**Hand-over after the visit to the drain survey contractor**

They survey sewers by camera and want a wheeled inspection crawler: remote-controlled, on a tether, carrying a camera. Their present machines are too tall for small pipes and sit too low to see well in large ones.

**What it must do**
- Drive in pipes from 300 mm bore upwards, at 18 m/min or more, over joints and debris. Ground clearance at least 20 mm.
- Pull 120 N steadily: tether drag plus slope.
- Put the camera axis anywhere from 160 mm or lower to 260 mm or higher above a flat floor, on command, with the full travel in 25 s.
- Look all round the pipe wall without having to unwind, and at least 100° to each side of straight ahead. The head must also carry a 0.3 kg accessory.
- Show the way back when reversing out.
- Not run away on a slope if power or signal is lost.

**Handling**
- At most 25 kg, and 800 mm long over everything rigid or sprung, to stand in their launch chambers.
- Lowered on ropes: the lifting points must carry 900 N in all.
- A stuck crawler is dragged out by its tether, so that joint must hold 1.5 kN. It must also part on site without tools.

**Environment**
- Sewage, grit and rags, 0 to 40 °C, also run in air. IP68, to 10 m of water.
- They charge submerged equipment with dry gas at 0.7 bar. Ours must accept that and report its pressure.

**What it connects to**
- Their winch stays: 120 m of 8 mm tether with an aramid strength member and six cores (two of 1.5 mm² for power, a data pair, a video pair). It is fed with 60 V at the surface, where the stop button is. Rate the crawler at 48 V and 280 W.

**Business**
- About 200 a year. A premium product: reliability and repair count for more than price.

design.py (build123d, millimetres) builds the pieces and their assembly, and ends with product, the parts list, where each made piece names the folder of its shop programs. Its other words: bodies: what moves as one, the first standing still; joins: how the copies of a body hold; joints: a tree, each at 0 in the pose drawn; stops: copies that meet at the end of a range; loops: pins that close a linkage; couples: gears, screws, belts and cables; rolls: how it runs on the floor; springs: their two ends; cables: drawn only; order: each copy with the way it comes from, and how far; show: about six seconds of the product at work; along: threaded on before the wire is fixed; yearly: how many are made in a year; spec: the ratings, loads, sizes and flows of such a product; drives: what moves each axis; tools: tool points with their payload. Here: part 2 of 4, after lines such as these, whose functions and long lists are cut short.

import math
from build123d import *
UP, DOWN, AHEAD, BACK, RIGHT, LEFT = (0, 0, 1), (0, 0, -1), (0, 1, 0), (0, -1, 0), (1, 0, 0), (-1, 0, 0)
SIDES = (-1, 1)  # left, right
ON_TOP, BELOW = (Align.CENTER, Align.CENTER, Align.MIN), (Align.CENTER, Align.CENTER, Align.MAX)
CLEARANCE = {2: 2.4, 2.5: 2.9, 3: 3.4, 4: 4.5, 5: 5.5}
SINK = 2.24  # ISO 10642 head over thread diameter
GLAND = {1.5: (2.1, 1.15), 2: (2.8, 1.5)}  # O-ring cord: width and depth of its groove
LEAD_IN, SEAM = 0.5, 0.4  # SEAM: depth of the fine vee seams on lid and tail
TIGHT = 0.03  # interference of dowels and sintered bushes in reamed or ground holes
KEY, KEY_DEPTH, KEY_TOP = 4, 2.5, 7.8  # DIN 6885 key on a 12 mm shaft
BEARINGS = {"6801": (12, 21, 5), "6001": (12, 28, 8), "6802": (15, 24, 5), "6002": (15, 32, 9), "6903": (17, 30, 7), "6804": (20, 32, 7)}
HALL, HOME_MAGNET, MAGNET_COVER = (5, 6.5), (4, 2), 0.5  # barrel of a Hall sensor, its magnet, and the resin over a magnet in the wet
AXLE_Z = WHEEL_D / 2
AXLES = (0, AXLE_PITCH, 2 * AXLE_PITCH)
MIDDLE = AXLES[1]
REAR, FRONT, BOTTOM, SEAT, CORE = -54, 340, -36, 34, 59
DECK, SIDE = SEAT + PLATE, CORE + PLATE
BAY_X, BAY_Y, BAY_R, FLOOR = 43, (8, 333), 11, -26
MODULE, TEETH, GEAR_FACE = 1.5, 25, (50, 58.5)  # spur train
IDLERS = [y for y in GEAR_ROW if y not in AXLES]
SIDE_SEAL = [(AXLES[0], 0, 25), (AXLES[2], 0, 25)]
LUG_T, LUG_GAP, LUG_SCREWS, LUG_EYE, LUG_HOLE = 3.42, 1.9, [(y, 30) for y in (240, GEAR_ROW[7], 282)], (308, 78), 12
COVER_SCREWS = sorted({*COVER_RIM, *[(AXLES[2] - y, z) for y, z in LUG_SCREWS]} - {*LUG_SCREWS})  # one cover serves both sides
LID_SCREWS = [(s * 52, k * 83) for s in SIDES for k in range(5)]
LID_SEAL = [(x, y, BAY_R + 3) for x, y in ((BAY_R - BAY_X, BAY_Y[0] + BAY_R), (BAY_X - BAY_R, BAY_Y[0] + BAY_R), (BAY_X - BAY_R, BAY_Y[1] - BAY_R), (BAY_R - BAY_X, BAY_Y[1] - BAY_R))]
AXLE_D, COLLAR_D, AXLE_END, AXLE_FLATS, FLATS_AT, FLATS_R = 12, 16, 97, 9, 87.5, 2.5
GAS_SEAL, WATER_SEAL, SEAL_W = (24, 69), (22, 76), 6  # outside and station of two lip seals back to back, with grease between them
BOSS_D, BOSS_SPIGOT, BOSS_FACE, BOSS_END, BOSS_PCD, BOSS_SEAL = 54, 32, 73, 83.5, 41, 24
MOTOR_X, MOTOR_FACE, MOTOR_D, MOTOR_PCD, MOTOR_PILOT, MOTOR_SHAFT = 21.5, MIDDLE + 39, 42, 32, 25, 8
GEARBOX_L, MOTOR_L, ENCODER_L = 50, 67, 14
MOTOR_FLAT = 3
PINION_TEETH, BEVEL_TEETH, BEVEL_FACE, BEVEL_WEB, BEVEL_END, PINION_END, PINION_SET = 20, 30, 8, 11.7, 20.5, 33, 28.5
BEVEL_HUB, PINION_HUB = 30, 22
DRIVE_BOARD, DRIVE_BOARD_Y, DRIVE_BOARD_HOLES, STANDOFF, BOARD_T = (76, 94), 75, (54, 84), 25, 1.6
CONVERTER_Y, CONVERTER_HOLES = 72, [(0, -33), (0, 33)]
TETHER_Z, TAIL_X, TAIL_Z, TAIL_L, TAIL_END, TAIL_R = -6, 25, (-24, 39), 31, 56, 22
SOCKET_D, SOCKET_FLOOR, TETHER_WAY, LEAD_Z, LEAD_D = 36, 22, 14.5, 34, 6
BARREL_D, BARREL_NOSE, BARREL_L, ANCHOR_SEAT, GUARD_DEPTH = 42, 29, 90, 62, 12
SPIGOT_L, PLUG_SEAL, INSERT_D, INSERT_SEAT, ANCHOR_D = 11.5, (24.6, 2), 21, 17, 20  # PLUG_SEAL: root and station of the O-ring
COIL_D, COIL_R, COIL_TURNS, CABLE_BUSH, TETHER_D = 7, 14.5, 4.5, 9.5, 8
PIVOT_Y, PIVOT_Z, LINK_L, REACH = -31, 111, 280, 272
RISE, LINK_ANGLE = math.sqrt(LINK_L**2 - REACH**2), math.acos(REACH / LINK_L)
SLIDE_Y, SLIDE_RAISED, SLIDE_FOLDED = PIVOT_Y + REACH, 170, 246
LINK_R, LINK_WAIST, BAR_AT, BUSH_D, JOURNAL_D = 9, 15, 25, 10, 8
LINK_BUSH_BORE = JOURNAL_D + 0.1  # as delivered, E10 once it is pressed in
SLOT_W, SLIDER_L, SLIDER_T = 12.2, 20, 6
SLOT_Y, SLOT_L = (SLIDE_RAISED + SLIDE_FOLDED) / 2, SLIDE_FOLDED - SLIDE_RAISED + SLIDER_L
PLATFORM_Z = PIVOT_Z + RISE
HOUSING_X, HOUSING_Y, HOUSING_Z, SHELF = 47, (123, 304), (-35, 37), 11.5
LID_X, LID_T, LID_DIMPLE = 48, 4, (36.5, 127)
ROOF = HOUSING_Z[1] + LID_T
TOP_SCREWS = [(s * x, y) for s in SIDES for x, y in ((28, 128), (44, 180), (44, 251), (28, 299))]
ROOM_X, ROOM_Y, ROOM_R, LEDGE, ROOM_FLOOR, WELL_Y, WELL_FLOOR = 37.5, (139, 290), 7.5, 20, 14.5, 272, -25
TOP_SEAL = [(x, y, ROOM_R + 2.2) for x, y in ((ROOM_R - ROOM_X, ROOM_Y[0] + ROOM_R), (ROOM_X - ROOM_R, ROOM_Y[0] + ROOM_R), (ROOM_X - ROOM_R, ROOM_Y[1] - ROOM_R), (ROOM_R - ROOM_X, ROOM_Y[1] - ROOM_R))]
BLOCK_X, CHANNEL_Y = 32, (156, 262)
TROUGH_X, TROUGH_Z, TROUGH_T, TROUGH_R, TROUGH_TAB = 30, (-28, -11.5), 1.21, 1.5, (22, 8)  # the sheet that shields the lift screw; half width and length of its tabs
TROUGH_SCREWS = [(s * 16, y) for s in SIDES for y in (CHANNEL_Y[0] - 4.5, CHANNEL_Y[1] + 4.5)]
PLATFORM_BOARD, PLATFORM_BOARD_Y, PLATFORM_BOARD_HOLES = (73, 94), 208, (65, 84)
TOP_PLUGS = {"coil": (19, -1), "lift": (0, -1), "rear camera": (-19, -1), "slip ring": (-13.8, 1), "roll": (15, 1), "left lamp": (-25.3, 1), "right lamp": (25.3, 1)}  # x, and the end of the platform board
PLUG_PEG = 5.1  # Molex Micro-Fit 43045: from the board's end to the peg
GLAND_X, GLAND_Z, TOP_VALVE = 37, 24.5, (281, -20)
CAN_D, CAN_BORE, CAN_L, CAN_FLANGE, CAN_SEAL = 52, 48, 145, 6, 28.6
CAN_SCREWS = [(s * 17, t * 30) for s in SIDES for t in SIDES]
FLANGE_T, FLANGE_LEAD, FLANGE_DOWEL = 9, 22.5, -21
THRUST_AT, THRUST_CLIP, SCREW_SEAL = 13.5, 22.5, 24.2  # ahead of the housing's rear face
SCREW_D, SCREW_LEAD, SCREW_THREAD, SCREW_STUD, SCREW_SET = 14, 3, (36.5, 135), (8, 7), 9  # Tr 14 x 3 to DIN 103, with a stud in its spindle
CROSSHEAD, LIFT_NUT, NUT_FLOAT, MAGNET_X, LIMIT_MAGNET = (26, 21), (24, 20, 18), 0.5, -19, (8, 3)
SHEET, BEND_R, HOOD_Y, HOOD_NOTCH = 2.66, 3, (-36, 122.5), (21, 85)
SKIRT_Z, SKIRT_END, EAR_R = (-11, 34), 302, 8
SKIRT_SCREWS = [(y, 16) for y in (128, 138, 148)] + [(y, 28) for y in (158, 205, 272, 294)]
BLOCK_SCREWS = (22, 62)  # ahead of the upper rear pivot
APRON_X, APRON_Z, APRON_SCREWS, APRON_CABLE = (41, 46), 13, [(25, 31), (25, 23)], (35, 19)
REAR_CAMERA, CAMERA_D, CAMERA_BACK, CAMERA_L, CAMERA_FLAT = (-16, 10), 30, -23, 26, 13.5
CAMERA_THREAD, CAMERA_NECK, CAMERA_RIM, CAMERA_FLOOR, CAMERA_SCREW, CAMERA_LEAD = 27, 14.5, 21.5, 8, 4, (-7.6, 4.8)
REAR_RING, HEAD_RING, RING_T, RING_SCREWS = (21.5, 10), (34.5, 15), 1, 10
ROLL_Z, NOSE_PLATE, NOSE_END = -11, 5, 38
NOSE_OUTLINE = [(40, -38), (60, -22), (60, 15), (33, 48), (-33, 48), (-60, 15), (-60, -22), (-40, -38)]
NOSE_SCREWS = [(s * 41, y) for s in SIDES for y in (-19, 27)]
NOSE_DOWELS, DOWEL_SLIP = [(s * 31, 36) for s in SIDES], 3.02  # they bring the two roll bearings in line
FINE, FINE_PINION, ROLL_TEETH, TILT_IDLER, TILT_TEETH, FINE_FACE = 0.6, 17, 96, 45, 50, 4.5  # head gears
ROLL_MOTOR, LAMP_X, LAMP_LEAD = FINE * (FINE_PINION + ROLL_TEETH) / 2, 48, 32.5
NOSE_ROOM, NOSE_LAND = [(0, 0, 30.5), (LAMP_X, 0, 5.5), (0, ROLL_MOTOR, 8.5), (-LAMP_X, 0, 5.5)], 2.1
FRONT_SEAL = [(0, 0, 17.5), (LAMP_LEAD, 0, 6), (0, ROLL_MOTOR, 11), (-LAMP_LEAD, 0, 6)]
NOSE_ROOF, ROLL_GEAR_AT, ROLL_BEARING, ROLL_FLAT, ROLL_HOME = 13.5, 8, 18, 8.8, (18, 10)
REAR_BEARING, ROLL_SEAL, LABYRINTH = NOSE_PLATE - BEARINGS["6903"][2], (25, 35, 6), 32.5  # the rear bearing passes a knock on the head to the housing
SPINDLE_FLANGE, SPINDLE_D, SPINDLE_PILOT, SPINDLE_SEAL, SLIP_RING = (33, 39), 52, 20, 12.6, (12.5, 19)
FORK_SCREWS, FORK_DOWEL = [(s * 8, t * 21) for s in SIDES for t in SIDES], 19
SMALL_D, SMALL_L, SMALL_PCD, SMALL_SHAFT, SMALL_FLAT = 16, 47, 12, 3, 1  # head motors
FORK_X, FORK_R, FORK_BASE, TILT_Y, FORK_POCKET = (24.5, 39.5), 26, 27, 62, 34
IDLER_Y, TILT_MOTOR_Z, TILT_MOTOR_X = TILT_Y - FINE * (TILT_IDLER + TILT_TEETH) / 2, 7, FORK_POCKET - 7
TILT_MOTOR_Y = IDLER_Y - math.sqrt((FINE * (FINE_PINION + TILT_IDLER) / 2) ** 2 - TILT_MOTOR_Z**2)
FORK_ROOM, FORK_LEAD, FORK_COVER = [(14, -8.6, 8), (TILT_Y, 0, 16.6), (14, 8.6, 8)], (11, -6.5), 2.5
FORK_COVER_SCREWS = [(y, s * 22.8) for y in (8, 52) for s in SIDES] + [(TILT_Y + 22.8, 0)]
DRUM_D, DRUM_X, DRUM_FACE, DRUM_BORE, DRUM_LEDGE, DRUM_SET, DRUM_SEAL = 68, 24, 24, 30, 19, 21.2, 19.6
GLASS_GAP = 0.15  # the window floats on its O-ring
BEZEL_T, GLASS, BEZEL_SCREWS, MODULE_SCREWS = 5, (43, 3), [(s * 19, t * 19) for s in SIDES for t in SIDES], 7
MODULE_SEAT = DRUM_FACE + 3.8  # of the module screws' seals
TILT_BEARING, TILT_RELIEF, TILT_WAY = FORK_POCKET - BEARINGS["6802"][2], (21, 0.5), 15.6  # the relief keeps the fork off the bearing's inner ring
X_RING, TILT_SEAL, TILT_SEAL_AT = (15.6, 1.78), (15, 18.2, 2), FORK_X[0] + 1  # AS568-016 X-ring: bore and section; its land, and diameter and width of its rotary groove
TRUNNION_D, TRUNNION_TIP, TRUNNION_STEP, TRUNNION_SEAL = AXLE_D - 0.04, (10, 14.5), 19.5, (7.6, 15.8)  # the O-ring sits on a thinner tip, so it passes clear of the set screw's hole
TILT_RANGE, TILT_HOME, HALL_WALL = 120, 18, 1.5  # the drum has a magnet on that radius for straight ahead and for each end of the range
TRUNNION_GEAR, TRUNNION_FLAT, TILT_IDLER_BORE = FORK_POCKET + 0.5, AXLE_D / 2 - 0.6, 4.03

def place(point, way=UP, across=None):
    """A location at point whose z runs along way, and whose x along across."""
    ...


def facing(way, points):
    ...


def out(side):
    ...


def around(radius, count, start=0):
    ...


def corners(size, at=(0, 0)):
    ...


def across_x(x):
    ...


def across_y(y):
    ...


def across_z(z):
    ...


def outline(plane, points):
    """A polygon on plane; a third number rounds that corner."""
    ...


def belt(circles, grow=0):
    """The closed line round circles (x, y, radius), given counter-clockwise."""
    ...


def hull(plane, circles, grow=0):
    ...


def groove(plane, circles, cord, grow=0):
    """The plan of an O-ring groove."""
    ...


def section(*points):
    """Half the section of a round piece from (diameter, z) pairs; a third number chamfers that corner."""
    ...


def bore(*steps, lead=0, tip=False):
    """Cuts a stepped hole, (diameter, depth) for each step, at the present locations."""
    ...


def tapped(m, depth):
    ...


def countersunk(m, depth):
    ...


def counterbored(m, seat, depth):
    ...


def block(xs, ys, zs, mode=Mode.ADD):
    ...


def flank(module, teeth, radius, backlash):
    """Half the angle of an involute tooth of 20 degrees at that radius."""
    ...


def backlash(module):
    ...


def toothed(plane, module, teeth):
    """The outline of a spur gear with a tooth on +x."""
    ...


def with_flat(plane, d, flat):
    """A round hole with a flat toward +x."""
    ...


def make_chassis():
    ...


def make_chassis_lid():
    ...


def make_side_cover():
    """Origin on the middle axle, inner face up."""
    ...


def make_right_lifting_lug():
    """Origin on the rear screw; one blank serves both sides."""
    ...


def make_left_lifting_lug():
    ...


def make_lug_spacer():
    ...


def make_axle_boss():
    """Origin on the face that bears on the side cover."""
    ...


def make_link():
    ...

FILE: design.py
# Platform

def make_platform_housing():
    (y0, y1), (z0, z1) = HOUSING_Y, HOUSING_Z
    with BuildPart() as housing:
        block((-HOUSING_X, HOUSING_X), HOUSING_Y, (SHELF, z1))
        block((-BLOCK_X, BLOCK_X), (y0, CHANNEL_Y[0]), (z0, SHELF))
        block((-HOUSING_X, HOUSING_X), (CHANNEL_Y[1], y1), (z0, SHELF))
        block((-HOUSING_X, HOUSING_X), (CHANNEL_Y[0] - TROUGH_TAB[1] - 1, CHANNEL_Y[1] + TROUGH_TAB[1] + 1), (z0, TROUGH_Z[0]), Mode.SUBTRACT)  # seat of the trough
        with Locations(*facing(DOWN, [(x, y, TROUGH_Z[0]) for x, y in TROUGH_SCREWS])):
            tapped(3, 6)
        for half, start, floor in ((ROOM_X, ROOM_Y[0], LEDGE), (ROOM_X - 9.5, 162, ROOM_FLOOR), (ROOM_X, WELL_Y, WELL_FLOOR)):
            with BuildSketch(across_z(floor)):
                with Locations((0, (start + ROOM_Y[1]) / 2)):
                    RectangleRounded(2 * half, ROOM_Y[1] - start, ROOM_R)
            extrude(amount=z1 - floor, mode=Mode.SUBTRACT)
        extrude(groove(across_z(z1), TOP_SEAL, 1.5), GLAND[1.5][1], DOWN, mode=Mode.SUBTRACT)
        with Locations(*[(x, y, z1) for x, y in TOP_SCREWS]):
            tapped(3, 6.8)
        with Locations(*[(x, y, LEDGE) for x, y in corners(PLATFORM_BOARD_HOLES, (0, PLATFORM_BOARD_Y))]):
            tapped(3, 5.2)
        with Locations(place((0, y0, 0), BACK)):  # motor flange, thrust bearing and seal of the lift screw
            bore((CAN_D, FLANGE_T), (BEARINGS["6002"][1], THRUST_CLIP), (28, SCREW_SEAL), (26, SCREW_SEAL + 7), (16, CHANNEL_Y[0] - y0), lead=LEAD_IN)
        with Locations(place((0, y0 + FLANGE_T, FLANGE_LEAD), BACK)):
            bore((4, ROOM_Y[0] - y0 - FLANGE_T))
        with Locations(place((0, y0 + FLANGE_T, FLANGE_DOWEL), BACK)):
            bore((3 - TIGHT, 5), (2.8, 6), tip=True)
        with Locations(*facing(BACK, [(x, y0, z) for x, z in CAN_SCREWS])):
            tapped(4, 9.2)
        with Locations(*facing(BACK, [(s * GLAND_X, y0, GLAND_Z) for s in SIDES])):
            bore((12, 9), (10.5, 11.5), (7, 27), tip=True)  # M12 x 1.5 for the glands
        for s in SIDES:
            with Locations(*facing(out(s), [(s * HOUSING_X, y, z) for y, z in SKIRT_SCREWS])):
                tapped(4, 6.4)
        with Locations(place((HOUSING_X, *TOP_VALVE), RIGHT)):
            bore((8, HOUSING_X - ROOM_X + 1))  # M8 x 1 for the fill valve
        extrude(groove(Plane((0, y1, ROLL_Z), RIGHT, BACK), FRONT_SEAL, 1.5), GLAND[1.5][1], BACK, mode=Mode.SUBTRACT)
        for d, x, z in ((12, 0, 0), (SMALL_D + 0.5, 0, ROLL_MOTOR), (5, LAMP_LEAD, 0), (5, -LAMP_LEAD, 0), (5, -ROLL_HOME[0], ROLL_HOME[1])):  # leads and roll motor
            with Locations(place((x, y1, ROLL_Z + z), AHEAD)):
                bore((d, y1 - ROOM_Y[1] + 5))
        with Locations(place((0, y1, ROLL_Z), AHEAD)):
            bore((BEARINGS["6903"][1] + 0.2, -REAR_BEARING), (26, 1 - REAR_BEARING))  # shoulder of the rear roll bearing
        with Locations(*facing(AHEAD, [(x, y1, ROLL_Z + z) for x, z in NOSE_SCREWS])):
            tapped(4, 9.2)
        with Locations(*facing(AHEAD, [(x, y1, ROLL_Z + z) for x, z in NOSE_DOWELS])):
            bore((3 - TIGHT, 5), (2.8, 6), tip=True)
    return housing.part


def make_platform_lid():
    y0, y1 = HOUSING_Y
    with BuildPart() as lid:
        extrude(outline(Plane.XY, [(-LID_X, y0, 5), (LID_X, y0, 5), (LID_X, y1, 8), (-LID_X, y1, 8)]), LID_T, UP)
        extrude(outline(across_z(LID_T), [(-23, y0 - 5), (23, y0 - 5), (23, y0 + 8, 2.5), (-23, y0 + 8, 2.5)]), 2, DOWN, mode=Mode.SUBTRACT)
        with BuildSketch(across_z(LID_T)):
            with Locations(*[(s * LID_DIMPLE[0], LID_DIMPLE[1]) for s in SIDES]):
                SlotOverall(7, 4)
        extrude(amount=-1, mode=Mode.SUBTRACT)
        with Locations(*[(x, y, LID_T) for x, y in TOP_SCREWS]):
            countersunk(3, LID_T)
    return lid.part


HOOD_FLAT, BEND_Z, APRON_BEND = HOUSING_X - BEND_R, ROOF - SHEET - BEND_R, HOOD_Y[0] + SHEET + BEND_R


def hood_top():
    """The rear cover's roof between its three bends, in x and y."""
    half = [(APRON_X[0], APRON_BEND), (APRON_X[0], APRON_BEND + 3, 1.4), (HOOD_FLAT, APRON_BEND + 3, 1.4), (HOOD_FLAT, HOOD_Y[0]), (HOOD_FLAT + 0.01, HOOD_Y[0]), (HOOD_FLAT + 0.01, HOOD_Y[1]), (HOOD_NOTCH[0], HOOD_Y[1]), (*HOOD_NOTCH, 2)]
    return half + [(-x, *rest) for x, *rest in half[::-1]]


def hood_skirt():
    """A side of the rear cover below its bend, in y and z."""
    with BuildSketch() as skirt:
        add(outline(Plane.XY, [(HOOD_Y[0], BEND_Z), (HOOD_Y[0], 0), (PIVOT_Y, -EAR_R), (60, SKIRT_Z[0]), (SKIRT_END, SKIRT_Z[0], 4), (SKIRT_END, SKIRT_Z[1], 4), (HOOD_Y[1], SKIRT_Z[1]), (HOOD_Y[1], BEND_Z)][::-1]))
        with Locations((PIVOT_Y, 0)):
            Circle(EAR_R)
            Circle(CLEARANCE[5] / 2, mode=Mode.SUBTRACT)
        with Locations((SLOT_Y, 0)):
            SlotOverall(SLOT_L, SLOT_W, mode=Mode.SUBTRACT)
        with Locations(*SKIRT_SCREWS):
            Circle(CLEARANCE[4] / 2, mode=Mode.SUBTRACT)
    return skirt.face()


def hood_apron():
    """The rear face of the cover below its bend, in x and z."""
    narrow, wide = APRON_X
    with BuildSketch() as apron:
        Polygon((-narrow, BEND_Z), (-narrow, 32), (-wide, 32), (-wide, APRON_Z), (REAR_CAMERA[0], APRON_Z), (1, APRON_Z), (1, 4), (6, 4), (6, APRON_Z + 2), (wide, APRON_Z + 2), (wide, 32), (narrow, 32), (narrow, BEND_Z), align=None)
        with Locations(REAR_CAMERA):
            Circle(CAMERA_D / 2 + 0.3, mode=Mode.SUBTRACT)
        with Locations((APRON_CABLE[0], APRON_CABLE[1] - 5)):
            SlotCenterToCenter(10, CABLE_BUSH + 0.5, rotation=90, mode=Mode.SUBTRACT)
    return apron.face()


def make_rear_cover():
    with BuildPart() as cover:
        extrude(outline(across_z(ROOF), hood_top()), SHEET, DOWN)
        for s in SIDES:
            extrude(across_x(s * HOUSING_X) * hood_skirt(), SHEET, out(s))
            revolve(outline(across_x(s * HOOD_FLAT), [(HOOD_Y[0], ROOF - SHEET), (HOOD_Y[1], ROOF - SHEET), (HOOD_Y[1], ROOF), (HOOD_Y[0], ROOF)]), Axis((s * HOOD_FLAT, 0, BEND_Z), (0, s, 0)), 90)
        extrude(across_y(HOOD_Y[0]) * hood_apron(), SHEET, AHEAD)
        revolve(outline(across_y(APRON_BEND), [(-APRON_X[0], ROOF - SHEET), (APRON_X[0], ROOF - SHEET), (APRON_X[0], ROOF), (-APRON_X[0], ROOF)]), Axis((0, APRON_BEND, BEND_Z), RIGHT), 90)
        with Locations(*facing(BACK, [(x, HOOD_Y[0], z) for x, z in APRON_SCREWS])):
            bore((CLEARANCE[3], SHEET))
        with Locations(*[place((s * (HOUSING_X + SHEET), PIVOT_Y + y, 0), out(s)) for s in SIDES for y in BLOCK_SCREWS]):
            countersunk(4, SHEET)
    return cover.part


BRACKET_Y, BRACKET_X, EYE = (HOOD_Y[0] + SHEET, CAMERA_BACK - 0.5), (REAR_CAMERA[0] + CAMERA_FLAT, 9.5, 43), (-33, -3)


def make_rear_bracket():
    """Carries the rear camera, guides the coiled cable and ends in a clevis for a marker line. The crawler is lowered by its two lugs and the pivot bar, not by this."""
    (y0, y1), (x0, x1, x2) = BRACKET_Y, BRACKET_X
    with BuildPart() as bracket:
        block((x0, x2), BRACKET_Y, (13, BEND_Z - 0.5))
        extrude(outline(across_x(x0), [(y0, 13), (y0, 2, 2.5), (EYE[0] - 5, 2), (EYE[0] - 5, EYE[1] - 5, 4.5), (y1, EYE[1] - 5, 4.5), (y1, 13)]), x1 - x0, RIGHT)
        block((x0 + 3, x1 - 3), (EYE[0] - 5, y1), (EYE[1] - 5, 5), Mode.SUBTRACT)
        with Locations(place((x1, *EYE), RIGHT)):
            bore((4 - TIGHT, x1 - x0))
        with Locations(place((x1, CAMERA_BACK - CAMERA_SCREW, REAR_CAMERA[1]), RIGHT)):
            bore((CLEARANCE[3], x1 - x0))
        with Locations(*facing(BACK, [(x, y0, z) for x, z in APRON_SCREWS])):
            bore((3, y1 - y0))
        with Locations(place((APRON_CABLE[0], y0, APRON_CABLE[1]), BACK)):
            bore((CABLE_BUSH, y1 - y0))
    return bracket.part


def make_rear_camera_body():
    """Origin on the closed end."""
    root, seal = CAMERA_THREAD + 0.1 - 2 * GLAND[1.5][1], CAMERA_NECK + GLAND[1.5][0]
    with BuildPart() as body:
        revolve(section((0, 0), (CAMERA_D, 0, LEAD_IN), (CAMERA_D, CAMERA_NECK), (root, CAMERA_NECK), (root, seal), (CAMERA_THREAD, seal), (CAMERA_THREAD, CAMERA_RIM, 0.7), (22, CAMERA_RIM, 0.3), (22, CAMERA_FLOOR), (0, CAMERA_FLOOR)), Axis.Z)
        block((CAMERA_FLAT, CAMERA_D), (-CAMERA_D, CAMERA_D), (0, CAMERA_NECK - 3), Mode.SUBTRACT)
        with Locations(place((CAMERA_FLAT, 0, CAMERA_SCREW), RIGHT)):
            tapped(3, 8.8)
        with Locations(place((*CAMERA_LEAD, 0), DOWN)):
            bore((5, 5), (3.2, CAMERA_FLOOR))  # sealed lead
    return body.part


REAR_GLASS = (25, 2, CAMERA_L - 3.2)  # diameter, thickness, station


def make_rear_camera_bezel():
    d, thick, at = REAR_GLASS
    mouth, seal = CAMERA_THREAD + 0.1, CAMERA_NECK + GLAND[1.5][0]
    with BuildPart() as bezel:
        revolve(section((mouth, CAMERA_NECK, 0.3), (CAMERA_D, CAMERA_NECK), (CAMERA_D, CAMERA_L, 0.6), (23, CAMERA_L, 0.5), (23, at + thick), (d + 0.1, at + thick), (d + 0.1, at), (mouth, at), (mouth, at - 2),
                        (CAMERA_THREAD, at - 2), (CAMERA_THREAD, seal), (mouth, seal)), Axis.Z)
    return bezel.part


def make_motor_can():
    """Origin on the flange's sealing face, z rearward."""
    half = BLOCK_X
    with BuildPart() as can:
        extrude(hull(Plane.XY, [(0, 0, half), (*CAN_SCREWS[3], 5), (*CAN_SCREWS[1], 5)]), CAN_FLANGE, UP)
        extrude(hull(Plane.XY, [(0, 0, half), (*CAN_SCREWS[0], 5), (*CAN_SCREWS[2], 5)]), CAN_FLANGE, UP)
        revolve(section((0, 0), (CAN_D, 0), (CAN_D, CAN_L, 1), (0, CAN_L)), Axis.Z)
        with Locations(place((0, 0, 0), DOWN)):
            bore((CAN_BORE, CAN_L - 3), lead=LEAD_IN)
        with BuildSketch():
            Circle(CAN_SEAL + GLAND[1.5][0] / 2)
            Circle(CAN_SEAL - GLAND[1.5][0] / 2, mode=Mode.SUBTRACT)
        extrude(amount=GLAND[1.5][1], mode=Mode.SUBTRACT)
        with Locations(*[(x, y, CAN_FLANGE) for x, y in CAN_SCREWS]):
            bore((CLEARANCE[4], CAN_FLANGE))
    return can.part


def make_motor_flange():
    """Origin on the motor's face, z forward; its spigot holds the thrust bearing in."""
    with BuildPart() as flange:
        revolve(section((MOTOR_PILOT + 0.05, 0, LEAD_IN), (CAN_D - 0.05, 0), (CAN_D - 0.05, FLANGE_T, LEAD_IN), (31.8, FLANGE_T), (31.8, THRUST_AT, 0.3), (27.5, THRUST_AT), (27.5, FLANGE_T), (MOTOR_PILOT + 0.05, FLANGE_T)), Axis.Z)
        with Locations(*[(x, y, THRUST_AT) for x, y in around(MOTOR_PCD / 2, 4, 45)]):
            counterbored(4, THRUST_AT - 4.5, THRUST_AT)
        extrude(hull(Plane.XY, [(0, FLANGE_LEAD, 2.1), (0, CAN_D, 2.1)]), FLANGE_T, UP, mode=Mode.SUBTRACT)  # open to the rim: the lead stays in the housing when the motor comes out
        with Locations((0, FLANGE_DOWEL, FLANGE_T)):
            bore((3.1, 4.5), (2.9, 5.5), tip=True)
    return flange.part


def make_screw_spindle():
    """Origin on the motor's face, z forward. It carries the lift screw, and the seal runs on its hardened, ground journal."""
    end, journal, socket = SCREW_THREAD[0], BEARINGS["6002"][0], 22.5
    clip = [(journal, THRUST_CLIP), (14.3, THRUST_CLIP), (14.3, THRUST_CLIP + 1.1), (journal, THRUST_CLIP + 1.1)]  # DIN 471
    with BuildPart() as spindle:
        revolve(section((0, socket), (MOTOR_SHAFT, socket), (MOTOR_SHAFT, 4.5, LEAD_IN), (20, 4.5, LEAD_IN), (20, THRUST_AT), (journal, THRUST_AT), *clip, (journal, end - 2.5), (13.2, end), (0, end)), Axis.Z)
        with Locations(place((10, 0, SCREW_SET), RIGHT)):
            bore((5, 10))
        with Locations((0, 0, end)):
            tapped(SCREW_STUD[0], SCREW_STUD[1] + 2)
    return spindle.part


def make_board(size, holes, pegs=()):
    with BuildPart() as board:
        with BuildSketch():
            RectangleRounded(*size, 2)
            with Locations(*corners(holes)):
                Circle(1.6, mode=Mode.SUBTRACT)
            for peg in pegs:
                with Locations(peg):
                    Circle(1.5, mode=Mode.SUBTRACT)
        extrude(amount=BOARD_T)
    return board.part


def make_drive_board():
    return make_board(DRIVE_BOARD, DRIVE_BOARD_HOLES)


def make_platform_board():
    return make_board(PLATFORM_BOARD, PLATFORM_BOARD_HOLES, [(TOP_PLUGS["coil"][0], PLUG_PEG - PLATFORM_BOARD[1] / 2)])


def make_lamp_ring(size, holes=()):
    with BuildPart() as ring:
        with BuildSketch():
            Circle(size[0] / 2)
            Circle(size[1] / 2, mode=Mode.SUBTRACT)
            for spot in holes:
                with Locations(spot):
                    Circle(1.1, mode=Mode.SUBTRACT)
        extrude(amount=RING_T)
    return ring.part


def make_rear_lamp_ring():
    return make_lamp_ring(REAR_RING)


def make_head_lamp_ring():
    return make_lamp_ring(HEAD_RING, around(RING_SCREWS, 2))


# Head

def make_nose_plate():
    with BuildPart() as plate:
        extrude(outline(Plane.XY, [(*p, 5) for p in NOSE_OUTLINE]), NOSE_PLATE, UP)
        with Locations((0, 0, NOSE_PLATE)):
            bore((BEARINGS["6903"][1], NOSE_PLATE), lead=0.3)
        for d, spots in ((CLEARANCE[4], NOSE_SCREWS), (DOWEL_SLIP, NOSE_DOWELS), (5, around(LAMP_LEAD, 2)), (5.1, [(0, ROLL_MOTOR), ROLL_HOME])):
            with Locations(*[(x, y, NOSE_PLATE) for x, y in spots]):
                bore((d, NOSE_PLATE))
        with Locations(*[(s * SMALL_PCD / 2, ROLL_MOTOR, NOSE_PLATE) for s in SIDES]):
            counterbored(2, 2.2, NOSE_PLATE)
    return plate.part


def make_nose():
    d, width = BEARINGS["6804"][1:]
    with BuildPart() as nose:
        extrude(outline(across_z(NOSE_PLATE), [(*p, 5) for p in NOSE_OUTLINE]), NOSE_END - NOSE_PLATE, UP)
        chamfer(nose.faces().sort_by(Axis.Z)[-1].edges(), 1)
        extrude(hull(across_z(NOSE_PLATE), NOSE_ROOM), NOSE_ROOF - NOSE_PLATE, UP, mode=Mode.SUBTRACT)  # room for gears and leads
        extrude(groove(across_z(NOSE_PLATE), NOSE_ROOM, 1.5, NOSE_LAND), GLAND[1.5][1], UP, mode=Mode.SUBTRACT)
        with Locations(place((0, 0, NOSE_ROOF), DOWN)):
            bore((d, ROLL_BEARING + width - NOSE_ROOF), (28.5, LABYRINTH - NOSE_ROOF), lead=0.3)
        with Locations((0, 0, NOSE_END)):
            bore((SPINDLE_D + 1, NOSE_END - LABYRINTH))  # labyrinth against grit
        with Locations((0, 0, LABYRINTH)):
            bore(ROLL_SEAL[1:], lead=LEAD_IN)
        with Locations(*[(x, y, NOSE_END) for x, y in around(LAMP_X, 2)]):
            bore((20.5, 5), (16, 16), (14.5, 19), (8, NOSE_END - NOSE_ROOF))  # M16 x 1.5 for the lamps
        with Locations(*[(x, y, NOSE_END) for x, y in NOSE_SCREWS]):
            counterbored(4, 6, NOSE_END - NOSE_PLATE)
        with Locations(*facing(DOWN, [(x, y, NOSE_PLATE) for x, y in NOSE_DOWELS])):
            bore((DOWEL_SLIP, 6.5), (2.8, 7.5), tip=True)
    return nose.part


def make_roll_spindle():
    """In the nose's coordinates."""
    d, width = BEARINGS["6804"][0], BEARINGS["6804"][2]
    shoulder, (z0, z1) = ROLL_BEARING + width, SPINDLE_FLANGE
    journal, land = BEARINGS["6903"][0], ROLL_SEAL[0]
    with BuildPart() as spindle:
        revolve(section((9, REAR_BEARING), (journal, REAR_BEARING, LEAD_IN), (journal, NOSE_PLATE), (d, NOSE_PLATE, 0.3), (d, ROLL_GEAR_AT - 1.3), (19, ROLL_GEAR_AT - 1.3), (19, ROLL_GEAR_AT), (d, ROLL_GEAR_AT),
                        (d, shoulder), (land - 2, shoulder), (land, shoulder + 1.8), (land, z0), (SPINDLE_D, z0, 0.3), (SPINDLE_D, z1, 0.3), (SPINDLE_PILOT - 0.03, z1), (SPINDLE_PILOT - 0.03, z1 + 1.8, LEAD_IN),
                        (SLIP_RING[0] + 0.1, z1 + 1.8, LEAD_IN), (SLIP_RING[0] + 0.1, z1 - SLIP_RING[1] - 2), (9, z1 - SLIP_RING[1] - 2)), Axis.Z)
        block((ROLL_FLAT, d), (-d, d), (0, ROLL_BEARING), Mode.SUBTRACT)
        with Locations(*[(x, y, z1) for x, y in FORK_SCREWS]):
            bore((3, z1 - z0))
        with Locations((FORK_DOWEL, 0, z1)):
            bore((3 - TIGHT, z1 - z0))
    return spindle.part


def make_roll_gear():
    with BuildPart() as gear:
        extrude(toothed(Plane.XY, FINE, ROLL_TEETH), FINE_FACE, UP)
        Cylinder(11.8, ROLL_BEARING - ROLL_GEAR_AT, align=ON_TOP)
        extrude(with_flat(Plane.XY, BEARINGS["6804"][0] + 0.05, ROLL_FLAT + 0.02), ROLL_BEARING, UP, mode=Mode.SUBTRACT)
        with Locations(place((*ROLL_HOME, 0), DOWN)):
            bore((HOME_MAGNET[0] + 0.1, HOME_MAGNET[1]))
    return gear.part


def make_head_pinion():
    with BuildPart() as pinion:
        extrude(toothed(Plane.XY, FINE, FINE_PINION), FINE_FACE, UP)
        extrude(with_flat(Plane.XY, SMALL_SHAFT + 0.04, SMALL_FLAT + 0.02), FINE_FACE, UP, mode=Mode.SUBTRACT)
    return pinion.part


def make_tilt_idler():
    with BuildPart() as gear:
        extrude(toothed(Plane.XY, FINE, TILT_IDLER), FINE_FACE, UP)
        with Locations((0, 0, FINE_FACE)):
            bore((TILT_IDLER_BORE, FINE_FACE), lead=0.3)
    return gear.part


def fork_outline(plane):
    return hull(plane, [(2, 2 - FORK_R, 2), (TILT_Y, 0, FORK_R), (2, FORK_R - 2, 2)])


def make_fork():
    inner, outer = FORK_X
    with BuildPart() as fork:
        extrude(fork_outline(across_x(0)), outer, both=True)
        block((-inner, inner), (FORK_BASE, TILT_Y + FORK_R), (-FORK_R, FORK_R), Mode.SUBTRACT)
        for s in SIDES:
            extrude(hull(across_x(s * outer), FORK_ROOM), outer - FORK_POCKET, out(-s), mode=Mode.SUBTRACT)
            extrude(groove(across_x(s * outer), FORK_ROOM, 1.5, 2.1), GLAND[1.5][1], out(-s), mode=Mode.SUBTRACT)
            with Locations(place((s * FORK_POCKET, TILT_Y, 0), out(s))):
                bore(BEARINGS["6802"][1:], (TILT_RELIEF[0], FORK_POCKET - TILT_BEARING + TILT_RELIEF[1]), (TILT_WAY, FORK_POCKET - inner), lead=0.3)
            with Locations(place((s * TILT_SEAL_AT, TILT_Y, 0), out(-s))):
                bore(TILT_SEAL[1:])
            with Locations(*facing(out(s), [(s * outer, y, z) for y, z in FORK_COVER_SCREWS])):
                tapped(2.5, 6.2)
        with Locations(place((-FORK_POCKET, TILT_MOTOR_Y, TILT_MOTOR_Z), LEFT)):
            bore((SMALL_D + 1, FORK_POCKET + TILT_MOTOR_X), (5.1, 2 * FORK_POCKET))
        with Locations(*facing(RIGHT, [(FORK_POCKET, TILT_MOTOR_Y + s * SMALL_PCD / 2, TILT_MOTOR_Z) for s in SIDES])):
            counterbored(2, 4.2, FORK_POCKET - TILT_MOTOR_X)
        with Locations(place((FORK_POCKET, IDLER_Y, 0), RIGHT)):
            bore((4 - TIGHT, 5), (3.8, 5.7), tip=True)
        with Locations(place((-FORK_POCKET, TILT_Y - TILT_HOME, 0), LEFT)):
            bore((HALL[0] + 0.1, FORK_POCKET - inner - HALL_WALL))
        with Locations(place((-FORK_POCKET, *FORK_LEAD), LEFT)):
            bore((7, FORK_POCKET + 3), tip=True)
        with Locations(place((0, 0, 0), BACK)):
            bore((SPINDLE_PILOT, 2), (12, 13), lead=LEAD_IN)
        with BuildSketch(across_y(0)):
            Circle(SPINDLE_SEAL + GLAND[1.5][0] / 2)
            Circle(SPINDLE_SEAL - GLAND[1.5][0] / 2, mode=Mode.SUBTRACT)
        extrude(amount=-GLAND[1.5][1], mode=Mode.SUBTRACT)
        with Locations(place((-FORK_DOWEL, 0, 0), BACK)):
            bore((3.1, 4), (2.9, 5), tip=True)
        with Locations(*facing(AHEAD, [(x, FORK_BASE, z) for x, z in FORK_SCREWS])):
            counterbored(3, 3, FORK_BASE)
    return fork.part


def make_fork_cover():
    with BuildPart() as cover:
        extrude(fork_outline(Plane.XY), FORK_COVER, UP)
        chamfer(cover.faces().sort_by(Axis.Z)[-1].edges(), 0.6)
        with Locations(*[(y, z, FORK_COVER) for y, z in FORK_COVER_SCREWS]):
            bore((CLEARANCE[2.5], FORK_COVER))
    return cover.part


def make_trunnion(geared=False):
    """z is the distance from the head's middle plane. Seal and bearing sit on a hardened land, ground in one with the pin."""
    (tip, start), (root, z), d, land, hole = TRUNNION_TIP, TRUNNION_SEAL, TRUNNION_D, TILT_SEAL[0], 0 if geared else 5
    tip, end = tip - 0.06, TRUNNION_GEAR + (0 if geared else 1)
    with BuildPart() as trunnion:
        revolve(section((hole, start), (tip, start, LEAD_IN), (tip, z), (root, z), (root, z + GLAND[1.5][0]), (tip, z + GLAND[1.5][0]), (tip, TRUNNION_STEP), (d, TRUNNION_STEP, 0.3), (d, DRUM_X),
                        (land - 1.2, DRUM_X), (land, DRUM_X + 1.2), (land, FORK_POCKET), (17.5, FORK_POCKET), (17.5, end), (hole, end) if geared else (hole, end, 1.5)), Axis.Z)
        block((TRUNNION_FLAT, AXLE_D), (-AXLE_D, AXLE_D), (start, DRUM_SET + 1.8), Mode.SUBTRACT)
        if geared:
            extrude(toothed(across_z(TRUNNION_GEAR), FINE, TILT_TEETH), FINE_FACE, UP)
    return trunnion.part


def make_tilt_gear():
    return make_trunnion(True)


TILT_MAGNETS = [around(TILT_HOME, 1, 180 + angle)[0] for angle in (0, -TILT_RANGE, TILT_RANGE)]

def make_camera_drum():
    tip, step = TRUNNION_TIP[0], TRUNNION_STEP - 0.2
    with BuildPart() as drum:
        Cylinder(DRUM_D / 2, 2 * DRUM_X, rotation=(0, 90, 0))
        chamfer(drum.edges().filter_by(GeomType.CIRCLE), 1)
        block((-DRUM_X, DRUM_X), (DRUM_FACE, DRUM_D), (-DRUM_D, DRUM_D), Mode.SUBTRACT)
        with Locations(place((0, DRUM_FACE, 0), AHEAD)):
            bore((HEAD_RING[0] + 0.5, DRUM_FACE - DRUM_LEDGE), (DRUM_BORE, 2 * DRUM_FACE))
        with BuildSketch(across_y(DRUM_FACE)):
            Circle(DRUM_SEAL + GLAND[1.5][0] / 2)
            Circle(DRUM_SEAL - GLAND[1.5][0] / 2, mode=Mode.SUBTRACT)
        extrude(amount=GLAND[1.5][1] - GLASS_GAP, mode=Mode.SUBTRACT)
        with BuildPart(mode=Mode.PRIVATE) as seat:
            revolve(section((0, 0), (tip, 0), (tip, step - 1), (tip + 1, step), (AXLE_D, step), (AXLE_D, DRUM_X - 0.3), (AXLE_D + 0.6, DRUM_X), (0, DRUM_X)), Axis.Z)
        with Locations(*[place((0, 0, 0), out(s)) for s in SIDES]):
            add(seat.part, mode=Mode.SUBTRACT)
        with Locations(*facing(LEFT, [(-DRUM_X, y, z) for y, z in TILT_MAGNETS])):
            bore((HOME_MAGNET[0] + 0.1, HOME_MAGNET[1] + MAGNET_COVER))
        with Locations(*facing(AHEAD, [(x, DRUM_FACE, z) for x, z in BEZEL_SCREWS])):
            tapped(2.5, 6.2)
        with Locations(*facing(BACK, [(s * MODULE_SCREWS, -DRUM_D / 2, 0) for s in SIDES])):
            bore((7, DRUM_D / 2 - MODULE_SEAT), (CLEARANCE[2.5], DRUM_D / 2 - DRUM_FACE))
        with Locations(*facing(DOWN, [(s * DRUM_SET, 0, -DRUM_D / 2) for s in SIDES])):
            bore((3.2, 19), (3, DRUM_D / 2))
    return drum.part


def make_head_bezel():
    with BuildPart() as bezel:
        with BuildSketch():
            RectangleRounded(2 * DRUM_X, 2 * DRUM_X, 5)
        extrude(amount=BEZEL_T)
        chamfer(bezel.faces().sort_by(Axis.Z)[-1].edges(), 1.5)
        with Locations((0, 0, BEZEL_T)):
            bore((HEAD_RING[0] + 0.5, BEZEL_T), lead=1)
        with Locations(place((0, 0, 0), DOWN)):
            bore((GLASS[0] + 0.2, GLASS[1] + GLASS_GAP))
        with Locations(*[(x, y, BEZEL_T) for x, y in BEZEL_SCREWS]):
            counterbored(2.5, 2.5, BEZEL_T)
    return bezel.part


# Bought parts

CAP_HEAD = {2: (3.8, 1.5), 2.5: (4.5, 2), 3: (5.5, 2.5), 4: (7, 3), 5: (8.5, 4), 6: (10, 5)}  # diameter, key
BUTTON_HEAD = {2.5: (4.7, 1.35, 1.5), 3: (5.7, 1.65, 2), 4: (7.6, 2.2, 2.5), 5: (9.5, 2.75, 3), 6: (10.5, 3.3, 4)}  # diameter, height, key


def hexagon(z, flats):
    with BuildSketch() as flat:
        RegularPolygon(flats / 2, 6, major_radius=False)
    return across_z(z) * flat.face()


def make_screw(m, length, head, top, key):
    with BuildPart() as screw:
        revolve(section((0, -length), (m, -length, 0.11 * m), *head, (0, top)), Axis.Z)
        extrude(hexagon(top, key), 0.45 * m, DOWN, mode=Mode.SUBTRACT)
    return screw.part


def make_cap_screw(m, length):
    d, key = CAP_HEAD[m]
    return make_screw(m, length, [(m, 0), (d, 0), (d, m, m / 10)], m, key)


def make_button_screw(m, length):
    d, high, key = BUTTON_HEAD[m]
    return make_screw(m, length, [(m, 0), (d, 0), (d, 0.15 * high), (0.9 * d, 0.42 * high), (0.7 * d, 0.76 * high), (0.42 * d, high)], high, key)


def make_sunk_screw(m, length):
    return make_screw(m, length, [(m, (m - SINK * m) / 2), (SINK * m, 0)], 0, BUTTON_HEAD[m][2])


def make_set_screw(m, length):
    return make_screw(m, length, [(m, 0)], 0, m / 2)


def make_shoulder_screw(length):
    """ISO 7379, 8 mm with M6; origin on the end of the shoulder."""
    return make_screw(6, 11, [(6, -2.6), (4.6, -2.6), (4.6, 0), (JOURNAL_D - 0.02, 0), (JOURNAL_D - 0.02, length), (13, length), (13, length + 5.5, 0.6)], length + 5.5, 4)


def make_round(*points):
    with BuildPart() as piece:
        revolve(section(*points), Axis.Z)
    return piece.part


def make_washer(hole, d, thick):
    return make_round((hole, 0), (d, 0), (d, thick), (hole, thick))


def make_lock_nut():
    with BuildPart() as nut:
        extrude(hexagon(0, 10), 5.2, UP)
        Cylinder(4.6, 7, align=ON_TOP)
        Cylinder(3, 7, align=ON_TOP, mode=Mode.SUBTRACT)
    return nut.part


def make_dowel(d, length):
    return make_round((0, 0), (d, 0, d / 10), (d, length, d / 10), (0, length))


def make_key(length):
    with BuildPart() as key:
        with BuildSketch():
            SlotOverall(length, KEY)
        extrude(amount=KEY)
        chamfer(key.edges().group_by(Axis.Z)[0] + key.edges().group_by(Axis.Z)[-1], 0.2)
    return key.part


def make_circlip(groove_d, thick, width, lug):
    with BuildPart() as clip:
        with BuildSketch():
            with Locations((-0.2 * width, 0)):
                Circle(groove_d / 2 + 0.8 * width)
            with Locations((groove_d / 2 + lug / 2 - 1, 0)):
                RectangleRounded(lug + 1, 10, 1)
            Circle(groove_d / 2, mode=Mode.SUBTRACT)
            with Locations((groove_d / 2, 0)):
                Rectangle(groove_d, 3.3, mode=Mode.SUBTRACT)
            with Locations(*[(groove_d / 2 + lug / 2 - 0.7, s * 3.3) for s in SIDES]):
                Circle(0.85, mode=Mode.SUBTRACT)
        extrude(amount=thick)
    return clip.part


def make_inner_ring(name):
    d, outside, width = BEARINGS[name]
    return make_washer(d, d + 0.32 * (outside - d), width)


def make_outer_ring(name):
    d, outside, width = BEARINGS[name]
    hole = d + 0.32 * (outside - d) + 0.5
    return make_round((hole, 0), (outside, 0, 0.3), (outside, width, 0.3), (hole, width))


def make_shaft_seal(d, outside, width):
    """Its back is on z = 0, and the sprung lip faces +z; the rubber case is 0.2 over its bore."""
    room = outside + 0.2 - d
    case = [(0.93, 0), (1, 0.1), (1, 0.9), (0.93, 1), (0.76, 1), (0.72, 0.95), (0.72, 0.28)]
    lips = [(0.3, 0.28), (0.25, 0.42), (0.36, 0.62), (0.36, 0.88), (0.23, 0.95), (0, 0.72), (0.205, 0.28), (0, 0.1), (0, 0.04), (0.22, 0)]
    return make_round(*[(d + a * room, b * width) for a, b in case], *[(d + 2 * a * width, b * width) for a, b in lips])


def make_twin_seal(d, outside, width):
    """Two sprung lips that face apart, one to the gas and one to the water, with grease between them."""
    room = outside + 0.2 - d
    half = [(0.2, 0.5), (0, 0.22), (0.25, 0.04), (0.45, 0.1), (0.45, 0.35), (0.72, 0.35), (0.72, 0), (0.93, 0), (1, 0.1)]
    return make_round(*[(d + a * room, b * width) for a, b in half], *[(d + a * room, (1 - b) * width) for a, b in half[:0:-1]])


def make_disc(d, thick):
    return make_round((0, 0), (d, 0, 0.15), (d, thick, 0.15), (0, thick))


def make_lift_screw():
    """In the spindle's coordinates."""
    (start, end), (m, length) = SCREW_THREAD, SCREW_STUD
    return make_round((0, start - length), (m, start - length, 0.6), (m, start), (SCREW_D, start, 0.5), (SCREW_D, end, 1.5), (0, end))


def make_lift_nut():
    with BuildPart() as nut:
        with BuildSketch():
            RectangleRounded(*LIFT_NUT[:2], 3.5)
        extrude(amount=LIFT_NUT[2] / 2, both=True)
        with Locations(place((0, LIFT_NUT[1] / 2, 0), AHEAD)):
            bore((SCREW_D + 0.1, LIFT_NUT[1]))
    return nut.part


def make_o_ring(hole, cord):
    with BuildPart() as ring:
        Torus((hole + cord) / 2, cord / 2)
    return ring.part


def make_x_ring(middle, cord):
    """Four lobes round a core, as it lies in its groove on that middle diameter."""
    lobe = cord / 5
    with BuildPart() as ring:
        with BuildSketch(Plane.XZ):
            with Locations((middle / 2, 0)):
                Rectangle(0.7 * cord, 0.7 * cord)
                with GridLocations(cord - 2 * lobe, cord - 2 * lobe, 2, 2):
                    Circle(lobe)
        revolve(axis=Axis.Z)
    return ring.part


def make_laid_o_ring(circles, cord, grow=0):
    """An O-ring as it lies in its groove, whose mouth is on z = 0."""
    path = belt(circles, grow).moved(Pos(0, 0, cord / 2 - GLAND[cord][1]))
    with BuildPart() as ring:
        with BuildSketch(Plane(path @ 0, z_dir=path % 0)):
            Circle(cord / 2)
        sweep(path=path)
    return ring.part


def make_flanged_bush():
    return make_round((LINK_BUSH_BORE, -4.5), (BUSH_D + 0.05, -4.5, 0.4), (BUSH_D + 0.05, 0), (15, 0), (15, 1), (LINK_BUSH_BORE, 1))


def make_gearbox():
    """42 mm planetary gear motor: front face on z = 0, shaft toward +z."""
    with BuildPart() as box:
        revolve(section((0, -GEARBOX_L), (MOTOR_D, -GEARBOX_L, 0.4), (MOTOR_D, 0, 0.4), (MOTOR_PILOT, 0), (MOTOR_PILOT, 2.5), (MOTOR_SHAFT + 0.2, 2.5), (MOTOR_SHAFT + 0.2, -8), (0, -8)), Axis.Z)
        with Locations(*around(MOTOR_PCD / 2, 4, 45)):
            bore((4, 8))
    return box.part


MOTOR_END, MOTOR_PLUG = GEARBOX_L + MOTOR_L, FLANGE_LEAD


def make_motor():
    back = -MOTOR_END - ENCODER_L
    with BuildPart() as motor:
        revolve(section((0, back), (37.6, back), (37.6, -MOTOR_END), (41.8, -MOTOR_END, 1), (41.8, -GEARBOX_L), (0, -GEARBOX_L)), Axis.Z)
        block((-5, 5), (17, MOTOR_PLUG + 0.8), (back + 2, -MOTOR_END - 3))  # keyed six-way socket
    return motor.part


def make_flatted_shaft(d, start, end, flat, flat_from):
    with BuildPart() as shaft:
        revolve(section((0, start), (d, start), (d, end, d / 20), (0, end)), Axis.Z)
        block((flat, d), (-d, d), (flat_from, end), Mode.SUBTRACT)
    return shaft.part


def make_small_motor():
    """16 mm planetary gear motor with encoder: front face on z = 0."""
    with BuildPart() as motor:
        revolve(section((0, -SMALL_L), (14, -SMALL_L), (14, 5 - SMALL_L), (15.6, 5 - SMALL_L), (15.6, -20), (SMALL_D, -20), (SMALL_D, 0, 0.3), (5, 0), (5, 1.5), (SMALL_SHAFT + 0.1, 1.5), (SMALL_SHAFT + 0.1, -4), (0, -4)), Axis.Z)
        with Locations(*around(SMALL_PCD / 2, 2)):
            bore((2, 4))
    return motor.part


def make_bevel_gear(teeth, mate, web, back, hub, hole, phase):
    """A bought straight bevel gear: apex at the origin, body toward +z; hole is the section of its bore."""
    cone, length = math.atan2(teeth, mate), MODULE * math.hypot(teeth, mate) / 2
    spread, small = teeth / math.cos(cone), 1 - BEVEL_FACE / length  # teeth of the spur gear on the back cone
    edge = lambda h, f=1: (f * (MODULE * teeth + 2 * h * math.cos(cone)), f * (length * math.cos(cone) - h * math.sin(cone)))
    heights = [MODULE * h for h in (-1.25, -0.5, 0, 0.5, 1)]
    rays = []
    for k in range(teeth):
        for s, h in [(-1, h) for h in heights] + [(1, h) for h in heights[::-1]]:
            d, z = edge(h)
            angle = (k + phase) * math.tau / teeth + s * flank(MODULE, spread, MODULE * spread / 2 + h, 1.5 * backlash(MODULE)) / math.cos(cone)
            rays.append(Vector(d / 2 * math.cos(angle), d / 2 * math.sin(angle), z) / z)
    with BuildPart() as gear:
        heel, toe = edge(-2 * MODULE), edge(-1.5 * MODULE, small)
        add(Solid.make_loft([Wire.make_polygon([ray * z for ray in rays]) for z in (web / 2, heel[1] + 1)], ruled=True))
        revolve(section((0, web), (toe[0], web), toe, edge(1.3 * MODULE, small), edge(1.3 * MODULE), heel, (0, heel[1])), Axis.Z, mode=Mode.INTERSECT)
        revolve(section((0, heel[1] - 1), (hub, heel[1] - 1), (hub, back, 0.3), (0, back)), Axis.Z)
        extrude(hole, back, UP, mode=Mode.SUBTRACT)
    return gear.part


def make_bevel_wheel():
    with BuildSketch() as keyed:
        Circle(AXLE_D / 2)
        Rectangle(KEY_TOP, KEY, align=(Align.MIN, Align.CENTER))
    return make_bevel_gear(BEVEL_TEETH, PINION_TEETH, BEVEL_WEB, BEVEL_END, BEVEL_HUB, keyed.sketch, 0)


def make_bevel_pinion():
    """The flat in its bore carries the torque, and the end of the shaft's flat its thrust; the set screw only keeps it on."""
    with BuildPart() as pinion:
        add(make_bevel_gear(PINION_TEETH, BEVEL_TEETH, 17, PINION_END, PINION_HUB, with_flat(Plane.XY, MOTOR_SHAFT + 0.01, MOTOR_FLAT + 0.01), 0.5))
        with Locations(place((PINION_HUB / 2, 0, PINION_SET), RIGHT)):
            bore((4, PINION_HUB / 2))
    return pinion.part


def make_fitting(thread, length, flats, high, crown, hole=0):
    """A screw-in fitting with a hexagon: origin on its seat, thread toward -z."""
    with BuildPart() as fitting:
        revolve(section((hole, -length), (thread, -length, 0.5), (thread, 0), (crown[0][0], 0), *crown, (hole, crown[-1][1])), Axis.Z)
        extrude(hexagon(0, flats), high, UP)
        if hole:
            Cylinder(hole / 2, high, align=ON_TOP, mode=Mode.SUBTRACT)
    return fitting.part


def make_gland(cable):
    return make_fitting(12, 7, 15, 3.5, [(12, 5.5), (14.5, 5.5), (14.5, 15), (11, 19)], cable + 0.1)


def make_cable_bush(length):
    return make_round((COIL_D, -length), (CABLE_BUSH, -length, 0.4), (CABLE_BUSH, 0), (12, 0), (12, 1.5, 0.6), (COIL_D, 1.5))


def make_fill_valve():
    return make_fitting(8, 6, 12, 3, [(7.7, 5), (9.5, 5), (9.5, 12), (8, 13)])


def make_standoff():
    with BuildPart() as standoff:
        revolve(section((0, 0), (6.49, 0, 0.44), (6.49, STANDOFF, 0.44), (0, STANDOFF)), Axis.Z)
        with BuildSketch():
            RegularPolygon(2.75, 6, major_radius=False, rotation=30)
        extrude(amount=STANDOFF, mode=Mode.INTERSECT)
        revolve(section((0, -6), (3, -6, 0.3), (3, -0.75), (2.35, -0.75), (2.35, 0), (0, 0)), Axis.Z)
        with Locations((0, 0, STANDOFF)):
            bore((3, 6))
    return standoff.part


CONTACTS = around(3, 5) + [(0, 0)]


def make_tether_socket():
    with BuildPart() as socket:
        revolve(section((0, -10), (16, -10, 0.7), (16, 0), (14, 0), (14, 14), (11, 14), (11, 6), (0, 6)), Axis.Z)
        extrude(hexagon(0, 19), 4, UP)
        with Locations(*[(x, y, 6) for x, y in CONTACTS]):
            Cylinder(0.75, 6, align=ON_TOP)
        block((4.6, 6), (-0.75, 0.75), (6, 14))  # key
    return socket.part


def make_tether_insert():
    """In the socket's coordinates. The air ahead of the plug escapes through it into the room of the wires."""
    d, end = INSERT_D - 0.1, TAIL_END - BARREL_NOSE - SOCKET_FLOOR + INSERT_SEAT
    with BuildPart() as insert:
        revolve(section((0, 6.2), (10.9, 6.2, 0.5), (10.9, 14.2), (d, 14.2), (d, end), (0, end)), Axis.Z)
        with Locations(*[(x, y, 6) for x, y in CONTACTS]):
            Cylinder(0.75, 7, align=ON_TOP, mode=Mode.SUBTRACT)
        block((4.5, 6), (-0.85, 0.85), (6, 14.2), Mode.SUBTRACT)
        with Locations((-8.5, 0, end)):
            bore((1.5, end))
    return insert.part


def make_converter():
    with BuildPart() as brick:
        block((-18.5, 18.5), (-29, 29), (0, 13))
        block((-18.5, 18.5), (-37, 37), (0, 2))
        with Locations(*[(x, y, 2) for x, y in CONVERTER_HOLES]):
            bore((CLEARANCE[3], 2))
    return brick.part


def make_desiccant(*size):
    with BuildPart() as bag:
        Box(*size, align=ON_TOP)
        chamfer(bag.edges().filter_by(Axis.Z), 2)
    return bag.part


def make_lamp():
    """Origin on the shoulder, light toward +z."""
    with BuildPart() as lamp:
        revolve(section((0, -10), (16, -10, 0.7), (16, 0), (20, 0), (20, 5, 0.3), (15, 5), (15, 3), (0, 3)), Axis.Z)
        with Locations(*[(x, y, 5) for x, y in around(8.6, 2)]):
            bore((1.5, 2))  # for a pin spanner
    return lamp.part


def make_slip_ring():
    return make_round((0, 0), (SLIP_RING[0], 0), (SLIP_RING[0], SLIP_RING[1]), (0, SLIP_RING[1]))


def make_zoom_module():
    """Origin on the back, lens toward +z."""
    shoulder = DRUM_FACE + DRUM_LEDGE
    with BuildPart() as module:
        revolve(section((0, 0), (24, 0, 0.5), (24, shoulder), (14, shoulder), (14, shoulder + 4.5), (11, shoulder + 4.5), (11, shoulder + 3.5), (0, shoulder + 4)), Axis.Z)
        with Locations(*facing(DOWN, [(x, y, 0) for x, y in around(MODULE_SCREWS, 2)])):
            bore((2.5, 4))
        with Locations(*[(x, y, shoulder) for x, y in around(RING_SCREWS, 2)]):
            bore((2, 4))
    return module.part


REAR_RING_AT, REAR_BARREL = 17, 9.5


def make_rear_module():
    """In the rear camera body's coordinates."""
    with BuildPart() as module:
        revolve(section((0, CAMERA_FLOOR), (21.8, CAMERA_FLOOR), (21.8, REAR_RING_AT), (REAR_BARREL, REAR_RING_AT), (REAR_BARREL, CAMERA_RIM + 0.5), (6, CAMERA_RIM + 0.5), (6, CAMERA_RIM - 0.5), (0, CAMERA_RIM)), Axis.Z)
    return module.part


# Places

CHASSIS, PLATFORM = Pos(0, 0, AXLE_Z), Pos(0, 0, PLATFORM_Z)
TAIL = CHASSIS * Pos(0, REAR, TETHER_Z)
SOCKET, BARREL = (TAIL * place((0, -y, 0), BACK, UP) for y in (SOCKET_FLOOR, TAIL_END - BARREL_NOSE))
LIFT_MOTOR = PLATFORM * place((0, HOUSING_Y[0], 0), AHEAD, LEFT)
CAMERA = PLATFORM * place((REAR_CAMERA[0], CAMERA_BACK, REAR_CAMERA[1]), BACK)
NOSE = PLATFORM * place((0, HOUSING_Y[1], ROLL_Z), AHEAD, LEFT)
FORK = PLATFORM * Pos(0, HOUSING_Y[1] + SPINDLE_FLANGE[1], ROLL_Z)
DRUM = FORK * Pos(0, TILT_Y, 0)
LENS = DRUM * place((0, 0, 0), AHEAD, LEFT)
ROLL_DRIVE = NOSE * Pos(0, ROLL_MOTOR, 0)
TILT_DRIVE = FORK * place((TILT_MOTOR_X, TILT_MOTOR_Y, TILT_MOTOR_Z), RIGHT)
MESH = math.degrees(math.atan2(TILT_MOTOR_Z, TILT_MOTOR_Y - IDLER_Y))
TILT_PHASE = Rot(0, 0, MESH + 180 + (MESH * TILT_IDLER + 180) / FINE_PINION)
FLIP, QUARTER, KEY_SEAT = Rot(180, 0, 0), Rot(0, 0, 90), place((AXLE_D / 2 - KEY_DEPTH, 0, 0), RIGHT, UP)
WHEELS = [(s, y) for s in SIDES for y in AXLES]
HUBS = [place((0, y, AXLE_Z), out(s)) for s, y in WHEELS]  # z runs outward from the middle plane
DRIVEN = HUBS[1::3]
IDLER_HUBS = [place((0, y, AXLE_Z), out(s)) for s in SIDES for y in IDLERS]
MOTORS = [CHASSIS * place((s * MOTOR_X, MOTOR_FACE, 0), BACK) for s in SIDES]
PINIONS = [CHASSIS * place((s * MOTOR_X, MIDDLE, 0), AHEAD) for s in SIDES]
CENTRE = (PIVOT_Y + REACH / 2, PIVOT_Z + RISE / 2)
OUTER_PIVOTS = [(PIVOT_Y, PIVOT_Z), CENTRE, (SLIDE_Y, PLATFORM_Z)]
INNER_PIVOTS = [(SLIDE_Y, PIVOT_Z), CENTRE, (PIVOT_Y, PLATFORM_Z)]
OUTER_BAR, INNER_BAR = ((y + way * BAR_AT * math.cos(LINK_ANGLE), PIVOT_Z + BAR_AT * math.sin(LINK_ANGLE)) for y, way in ((PIVOT_Y, 1), (SLIDE_Y, -1)))


def lift(z):
    return Pos(0, 0, z)


def both_sides(x, spots, frame=Location()):
    """Places at x left and right for each (y, z), facing outward; the left ones come first."""
    return [frame * place((s * x, y, z), out(s)) for s in SIDES for y, z in spots]


def links(x, start, way):
    return [place((s * x, *start), out(s), (0, way * REACH, RISE)) for s in SIDES]


def on(frame, spots, z=0):
    return [frame * Pos(x, y, z) for x, y in spots]


def sunk_ring(cord):
    """How far the middle of a face O-ring lies under the mouth of its groove."""
    return GLAND[cord][1] - cord / 2


if __name__ == "__main__":
    cap, button, sunk = make_cap_screw, make_button_screw, make_sunk_screw
    each = lambda places, piece: [p * piece for p in places]
    at = lambda places, z: [p * lift(z) for p in places]
    motor_shaft, small_shaft = make_flatted_shaft(MOTOR_SHAFT, -8, 22, MOTOR_FLAT, MOTOR_FACE - MIDDLE - PINION_END), make_flatted_shaft(SMALL_SHAFT, -4, 12, SMALL_FLAT, 3)
    gearbox, motor, small_motor, pinion, link, bush = make_gearbox(), make_motor(), make_small_motor(), make_head_pinion(), make_link(), make_flanged_bush()
    tilt_bearings = both_sides(TILT_BEARING, [(0, 0)], DRUM)
    trunnions = [DRUM * place((0, 0, 0), out(s), DOWN) for s in SIDES]
    boss_bolts = [p for hub in HUBS for p in on(hub, around(BOSS_PCD / 2, 4, 45), CORE)]
    drive_board, top_board = CHASSIS * Pos(0, DRIVE_BOARD_Y, FLOOR), PLATFORM * Pos(0, PLATFORM_BOARD_Y, LEDGE)
    assembly = Compound(children=[
        CHASSIS * make_chassis(),  # Chassis-1
        CHASSIS * lift(SEAT) * make_chassis_lid(),  # Chassis lid-1
        CHASSIS * lift(SEAT) * make_laid_o_ring(LID_SEAL, 2),  # Lid O-ring-1
        *each(on(CHASSIS, LID_SCREWS, DECK), sunk(4, 12)),  # Lid screw
        *each([CHASSIS * place((s * SIDE, MIDDLE, 0), out(-s), (0, -s, 0)) for s in SIDES], make_side_cover()),  # Side cover
        *each(both_sides(CORE, [(0, 0)], CHASSIS), make_laid_o_ring(SIDE_SEAL, 2)),  # Side O-ring
        *each(both_sides(SIDE, COVER_SCREWS, CHASSIS), cap(4, 12)),  # Cover screw
        *each(both_sides(SIDE, LUG_SCREWS[:1], CHASSIS), make_lug_spacer()),  # Lug spacer
        CHASSIS * place((-SIDE - LUG_GAP, *LUG_SCREWS[0]), LEFT) * make_left_lifting_lug(),  # Left lifting lug-1
        CHASSIS * place((SIDE + LUG_GAP, *LUG_SCREWS[0]), RIGHT) * make_right_lifting_lug(),  # Right lifting lug-1
        *each(both_sides(SIDE + LUG_GAP + LUG_T, LUG_SCREWS, CHASSIS), sunk(4, 20)),  # Lug screw
        *each(at(HUBS, SIDE), make_axle_boss()),  # Axle boss
        *each(at(HUBS, SIDE + sunk_ring(1.5)), make_o_ring(2 * BOSS_SEAL - 1.5, 1.5)),  # Boss O-ring
        *each([p * FLIP for p in boss_bolts], sunk(3, 10)),  # Boss screw
        *each([p * FLIP for p in at(HUBS, GAS_SEAL[1] + SEAL_W)], make_shaft_seal(AXLE_D, GAS_SEAL[0], SEAL_W)),  # Axle seal
        *each(at(HUBS, WATER_SEAL[1]), make_shaft_seal(AXLE_D, WATER_SEAL[0], SEAL_W)),  # Outer axle seal
